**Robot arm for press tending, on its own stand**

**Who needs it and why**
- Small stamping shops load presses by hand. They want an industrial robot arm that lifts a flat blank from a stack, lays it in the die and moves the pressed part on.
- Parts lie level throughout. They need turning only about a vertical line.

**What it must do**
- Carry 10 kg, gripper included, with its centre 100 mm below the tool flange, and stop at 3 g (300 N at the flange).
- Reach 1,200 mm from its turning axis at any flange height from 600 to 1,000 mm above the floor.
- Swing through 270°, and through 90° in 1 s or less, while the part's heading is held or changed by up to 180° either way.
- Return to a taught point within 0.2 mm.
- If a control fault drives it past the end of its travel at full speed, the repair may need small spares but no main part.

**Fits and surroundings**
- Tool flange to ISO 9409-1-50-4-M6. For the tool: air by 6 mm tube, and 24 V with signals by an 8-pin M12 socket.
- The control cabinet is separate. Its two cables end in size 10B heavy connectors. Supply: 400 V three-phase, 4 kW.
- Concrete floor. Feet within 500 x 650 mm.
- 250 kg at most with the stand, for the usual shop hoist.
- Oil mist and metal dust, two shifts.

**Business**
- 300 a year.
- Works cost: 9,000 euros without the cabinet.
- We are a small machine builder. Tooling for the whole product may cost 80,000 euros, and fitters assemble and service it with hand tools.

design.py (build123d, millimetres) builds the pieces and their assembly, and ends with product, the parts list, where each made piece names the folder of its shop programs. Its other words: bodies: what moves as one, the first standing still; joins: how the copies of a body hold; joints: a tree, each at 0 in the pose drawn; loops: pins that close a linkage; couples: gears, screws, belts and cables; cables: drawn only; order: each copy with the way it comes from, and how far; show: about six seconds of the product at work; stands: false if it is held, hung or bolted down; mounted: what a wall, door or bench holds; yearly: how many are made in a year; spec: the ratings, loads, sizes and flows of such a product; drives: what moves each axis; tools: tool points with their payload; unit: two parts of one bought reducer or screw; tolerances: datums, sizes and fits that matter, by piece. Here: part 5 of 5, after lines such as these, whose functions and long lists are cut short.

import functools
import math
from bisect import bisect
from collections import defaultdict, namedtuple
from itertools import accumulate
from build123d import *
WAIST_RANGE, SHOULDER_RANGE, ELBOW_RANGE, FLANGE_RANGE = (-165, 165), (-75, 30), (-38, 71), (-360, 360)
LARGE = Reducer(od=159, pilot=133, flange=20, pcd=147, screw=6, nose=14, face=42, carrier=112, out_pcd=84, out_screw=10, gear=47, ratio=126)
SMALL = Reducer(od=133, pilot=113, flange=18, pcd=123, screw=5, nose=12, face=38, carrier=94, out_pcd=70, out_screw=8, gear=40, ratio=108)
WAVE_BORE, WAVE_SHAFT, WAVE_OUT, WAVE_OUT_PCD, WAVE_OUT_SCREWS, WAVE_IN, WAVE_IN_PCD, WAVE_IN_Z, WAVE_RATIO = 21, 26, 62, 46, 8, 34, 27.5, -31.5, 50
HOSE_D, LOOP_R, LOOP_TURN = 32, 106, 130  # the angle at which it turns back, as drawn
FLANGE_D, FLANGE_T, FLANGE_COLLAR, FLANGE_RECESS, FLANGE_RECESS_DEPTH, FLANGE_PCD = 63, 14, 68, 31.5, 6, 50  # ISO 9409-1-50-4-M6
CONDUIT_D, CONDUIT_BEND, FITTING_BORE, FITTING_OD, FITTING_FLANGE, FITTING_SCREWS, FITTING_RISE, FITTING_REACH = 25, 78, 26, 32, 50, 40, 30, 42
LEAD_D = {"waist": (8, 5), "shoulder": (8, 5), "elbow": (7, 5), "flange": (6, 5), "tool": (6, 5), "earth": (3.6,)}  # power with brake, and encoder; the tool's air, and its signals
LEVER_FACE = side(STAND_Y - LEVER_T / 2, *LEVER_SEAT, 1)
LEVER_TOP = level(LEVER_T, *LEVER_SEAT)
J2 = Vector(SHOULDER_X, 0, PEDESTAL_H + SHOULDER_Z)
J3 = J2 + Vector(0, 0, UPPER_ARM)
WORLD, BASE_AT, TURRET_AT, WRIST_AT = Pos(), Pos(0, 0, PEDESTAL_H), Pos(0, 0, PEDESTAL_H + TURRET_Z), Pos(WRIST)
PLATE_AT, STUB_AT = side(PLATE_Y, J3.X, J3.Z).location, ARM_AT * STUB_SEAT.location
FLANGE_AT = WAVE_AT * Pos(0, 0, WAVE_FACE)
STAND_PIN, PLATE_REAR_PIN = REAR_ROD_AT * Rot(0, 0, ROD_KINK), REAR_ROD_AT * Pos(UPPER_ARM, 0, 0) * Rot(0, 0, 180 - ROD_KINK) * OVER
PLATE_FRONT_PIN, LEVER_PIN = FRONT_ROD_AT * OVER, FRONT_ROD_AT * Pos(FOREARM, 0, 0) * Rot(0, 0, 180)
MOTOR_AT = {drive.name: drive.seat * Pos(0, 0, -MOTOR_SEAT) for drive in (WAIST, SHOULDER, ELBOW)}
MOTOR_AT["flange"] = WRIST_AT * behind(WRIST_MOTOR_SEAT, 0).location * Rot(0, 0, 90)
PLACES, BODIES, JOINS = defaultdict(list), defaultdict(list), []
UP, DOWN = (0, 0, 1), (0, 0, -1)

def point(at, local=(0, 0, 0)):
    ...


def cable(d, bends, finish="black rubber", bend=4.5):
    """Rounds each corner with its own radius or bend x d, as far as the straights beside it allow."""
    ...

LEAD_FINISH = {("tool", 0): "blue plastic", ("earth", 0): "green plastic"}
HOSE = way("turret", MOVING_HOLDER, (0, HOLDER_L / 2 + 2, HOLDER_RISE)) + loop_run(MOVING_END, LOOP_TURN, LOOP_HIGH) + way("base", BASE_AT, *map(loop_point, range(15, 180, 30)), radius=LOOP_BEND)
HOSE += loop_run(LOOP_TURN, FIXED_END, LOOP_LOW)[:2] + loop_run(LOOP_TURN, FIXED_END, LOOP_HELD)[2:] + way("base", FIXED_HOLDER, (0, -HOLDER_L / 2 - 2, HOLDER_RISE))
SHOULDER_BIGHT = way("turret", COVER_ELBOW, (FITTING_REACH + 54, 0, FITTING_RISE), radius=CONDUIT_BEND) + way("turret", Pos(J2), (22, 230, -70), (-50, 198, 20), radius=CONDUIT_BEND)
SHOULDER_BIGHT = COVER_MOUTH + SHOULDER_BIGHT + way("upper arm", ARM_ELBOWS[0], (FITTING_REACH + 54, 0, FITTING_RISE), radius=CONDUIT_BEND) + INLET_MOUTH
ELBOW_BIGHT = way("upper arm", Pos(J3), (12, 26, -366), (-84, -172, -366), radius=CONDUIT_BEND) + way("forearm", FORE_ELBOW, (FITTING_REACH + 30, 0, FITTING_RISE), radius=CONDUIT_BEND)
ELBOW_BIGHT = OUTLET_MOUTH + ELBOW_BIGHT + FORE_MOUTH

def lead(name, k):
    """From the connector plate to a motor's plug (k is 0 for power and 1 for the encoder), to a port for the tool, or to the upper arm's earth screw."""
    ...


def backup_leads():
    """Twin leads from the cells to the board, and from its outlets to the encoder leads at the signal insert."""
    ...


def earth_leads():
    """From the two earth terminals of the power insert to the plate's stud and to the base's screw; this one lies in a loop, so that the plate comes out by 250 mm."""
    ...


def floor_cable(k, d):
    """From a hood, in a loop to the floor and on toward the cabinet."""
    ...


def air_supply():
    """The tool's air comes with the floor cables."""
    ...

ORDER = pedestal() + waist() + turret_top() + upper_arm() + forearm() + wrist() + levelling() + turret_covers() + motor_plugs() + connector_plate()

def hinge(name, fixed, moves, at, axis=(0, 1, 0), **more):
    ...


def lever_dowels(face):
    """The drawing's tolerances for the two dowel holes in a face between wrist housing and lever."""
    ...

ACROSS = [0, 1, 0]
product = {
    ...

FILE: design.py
    # Each range is the whole travel of that axis. J2 and J3 together set the forearm's slope, which the controller keeps within SLOPE_RANGE, so the far end of
    # either range needs the other axis moved; "after" only keeps the slope at 25 degrees or under. Hard stops lie OVERTRAVEL beyond the ranges of J1 to J3
    # and beyond the slope's, 13 degrees short of the front parallelogram's dead centre; they aren't listed as stops
    "joints": [hinge("waist", "base", "turret", TURRET_AT, UP, range=list(WAIST_RANGE)),
               hinge("shoulder", "turret", "upper arm", Pos(J2), range=list(SHOULDER_RANGE), after={"elbow": -3.5}),
               hinge("elbow", "upper arm", "forearm", Pos(J3), range=list(ELBOW_RANGE), after={"shoulder": -44.5}),
               hinge("wrist pivot", "forearm", "wrist", WRIST_AT),
               hinge("flange", "wrist", "flange", FLANGE_AT, UP, range=list(FLANGE_RANGE)),
               hinge("elbow plate", "upper arm", "elbow plate", PLATE_AT),
               hinge("rear rod", "turret", "rear rod", STAND_PIN),
               hinge("front rod", "elbow plate", "front rod", PLATE_FRONT_PIN),
               *[hinge(f"{name} rotor", link, f"{name} rotor", MOTOR_AT[name], axis) for name, link, axis in
                 (("waist", "turret", UP), ("shoulder", "turret", ACROSS), ("elbow", "forearm", ACROSS), ("flange", "wrist", UP))]],
    "loops": [{"between": ["rear rod", "elbow plate"], "at": point(PLATE_REAR_PIN), "axis": ACROSS}, {"between": ["front rod", "wrist"], "at": point(LEVER_PIN), "axis": ACROSS}],
    "couples": [{"follows": "waist rotor", "drive": "waist", "ratio": -LARGE.ratio, "between": ["Large reducer input gear-1", "Large reducer crank-1"], "unit": True},
                {"follows": "shoulder rotor", "drive": "shoulder", "ratio": LARGE.ratio, "between": ["Large reducer input gear-2", "Large reducer crank-4"], "unit": True},
                {"follows": "elbow rotor", "drive": "elbow", "ratio": -SMALL.ratio, "between": ["Small reducer input gear-1", "Small reducer crank-1"], "unit": True},
                {"follows": "flange rotor", "drive": "flange", "ratio": -WAVE_RATIO, "between": ["Wave input-1", "Wave output-1"], "unit": True}],
    # Rated and peak are the reducers' own; motor x ratio x 0.8 gives more. At full reach with 10 kg, J2 holds 410 N m and J3 110.
    "drives": [{"joint": "waist", "by": ["Large motor stator-1", "Large motor rotor-1"], "rated": 412, "peak": 1029, "speed": 160, "brake": True},
               {"joint": "shoulder", "by": ["Large motor stator-2", "Large motor rotor-2"], "rated": 412, "peak": 1029, "speed": 140, "brake": True},
               {"joint": "elbow", "by": ["Elbow motor stator-1", "Elbow motor rotor-1"], "rated": 245, "peak": 612, "speed": 165, "brake": True},
               {"joint": "flange", "by": ["Wrist motor stator-1", "Wrist motor rotor-1"], "rated": 25, "peak": 56, "speed": 360, "brake": True}],
    "tools": [{"on": "Tool flange-1", "at": point(FLANGE_AT, (0, 0, FLANGE_T)), "payload_kg": 10}],
    # The cabinet stands apart, with the mains breaker and a fuse for each rail; its stop button opens two contactors ahead of the drives and drops the brakes.
    # Motor rail: four servo drives on 400 V three-phase, 4 kVA, through the power cable and the lower connector (16 A a contact).
    #   J1 and J2: 4.6 A rated, 14 A peak, 4 x 1 mm2 each; J3: 3 A, 9 A, 4 x 0.75 mm2; J4: 1.3 A, 4 A, 4 x 0.5 mm2.
    # Earth: from the power insert, 4 mm2 to the base's own screw, to the plate's own stud and to the upper arm's own screw; a core in each motor lead earths that motor and its link.
    # Brake rail: 24 V, 3 A, one relay output for each brake (0.7 A, J4 0.3 A), on a pair in the same leads.
    # Encoder rail: 5 V, 0.15 A from each drive, with a serial pair, through the signal cable, the upper connector and the four thin leads.
    # Backup rail: two 3.6 V cells, each through a resettable fuse and a diode on the battery board, 0.2 mA in all, on a further pair in each encoder lead.
    # Tool rail: 24 V, 2 A, with four inputs and two outputs, from the signal insert through a lead of 8 x 0.25 mm2 to the socket on the forearm.
    # Tool air or vacuum: a 6 mm polyurethane tube from the union on the connector plate to the union on the forearm.
    "cables": [*[cable(d, lead(name, k), LEAD_FINISH.get((name, k), "black rubber")) for name, sizes in LEAD_D.items() for k, d in enumerate(sizes)],
               cable(HOSE_D, HOSE, "grey plastic"),
               cable(CONDUIT_D, SHOULDER_BIGHT, "black plastic"), cable(CONDUIT_D, ELBOW_BIGHT, "black plastic"),
               *[cable(2, bends, "red plastic") for bends in backup_leads()], *[cable(3.6, bends, "green plastic") for bends in earth_leads()],
               *[cable(d, floor_cable(k, d), bend=10) for k, d in enumerate((18, 12))], cable(LEAD_D["tool"][0], air_supply(), bend=20)],
    "tolerances": {"Wrist housing": lever_dowels(LEVER_FACE), "Wrist lever": lever_dowels(LEVER_TOP)},
    "order": ORDER,
    "show": [{"move": {"shoulder": -32, "elbow": -4}, "seconds": 1},
             {"move": {"shoulder": -10, "elbow": 8}, "seconds": 0.8},
             {"move": {"waist": 100, "flange": -100}, "seconds": 1.3},
             {"move": {"shoulder": -58, "elbow": 48, "flange": 170}, "seconds": 1.3},
             {"move": {"shoulder": 0, "elbow": 0}, "seconds": 1},
             {"move": {"waist": -70, "flange": -190}, "seconds": 1.4},
             {"move": {"waist": 0, "flange": 0}, "seconds": 0.9}],
    "stands": False,
    "mounted": [name for name in BODIES["base"] if name.startswith(("Foot plate", "Floor anchor"))],
    "spec": {"grams": 210000, "volts": 400, "watts": 4000, "mates": [["Tool flange-1", "PCD 50"]],
             "loads": [{"on": "Tool flange-1", "newtons": 300, "way": list(DOWN), "at": point(FLANGE_AT, (0, 0, FLANGE_T))}]},  # the payload at 3 g
}
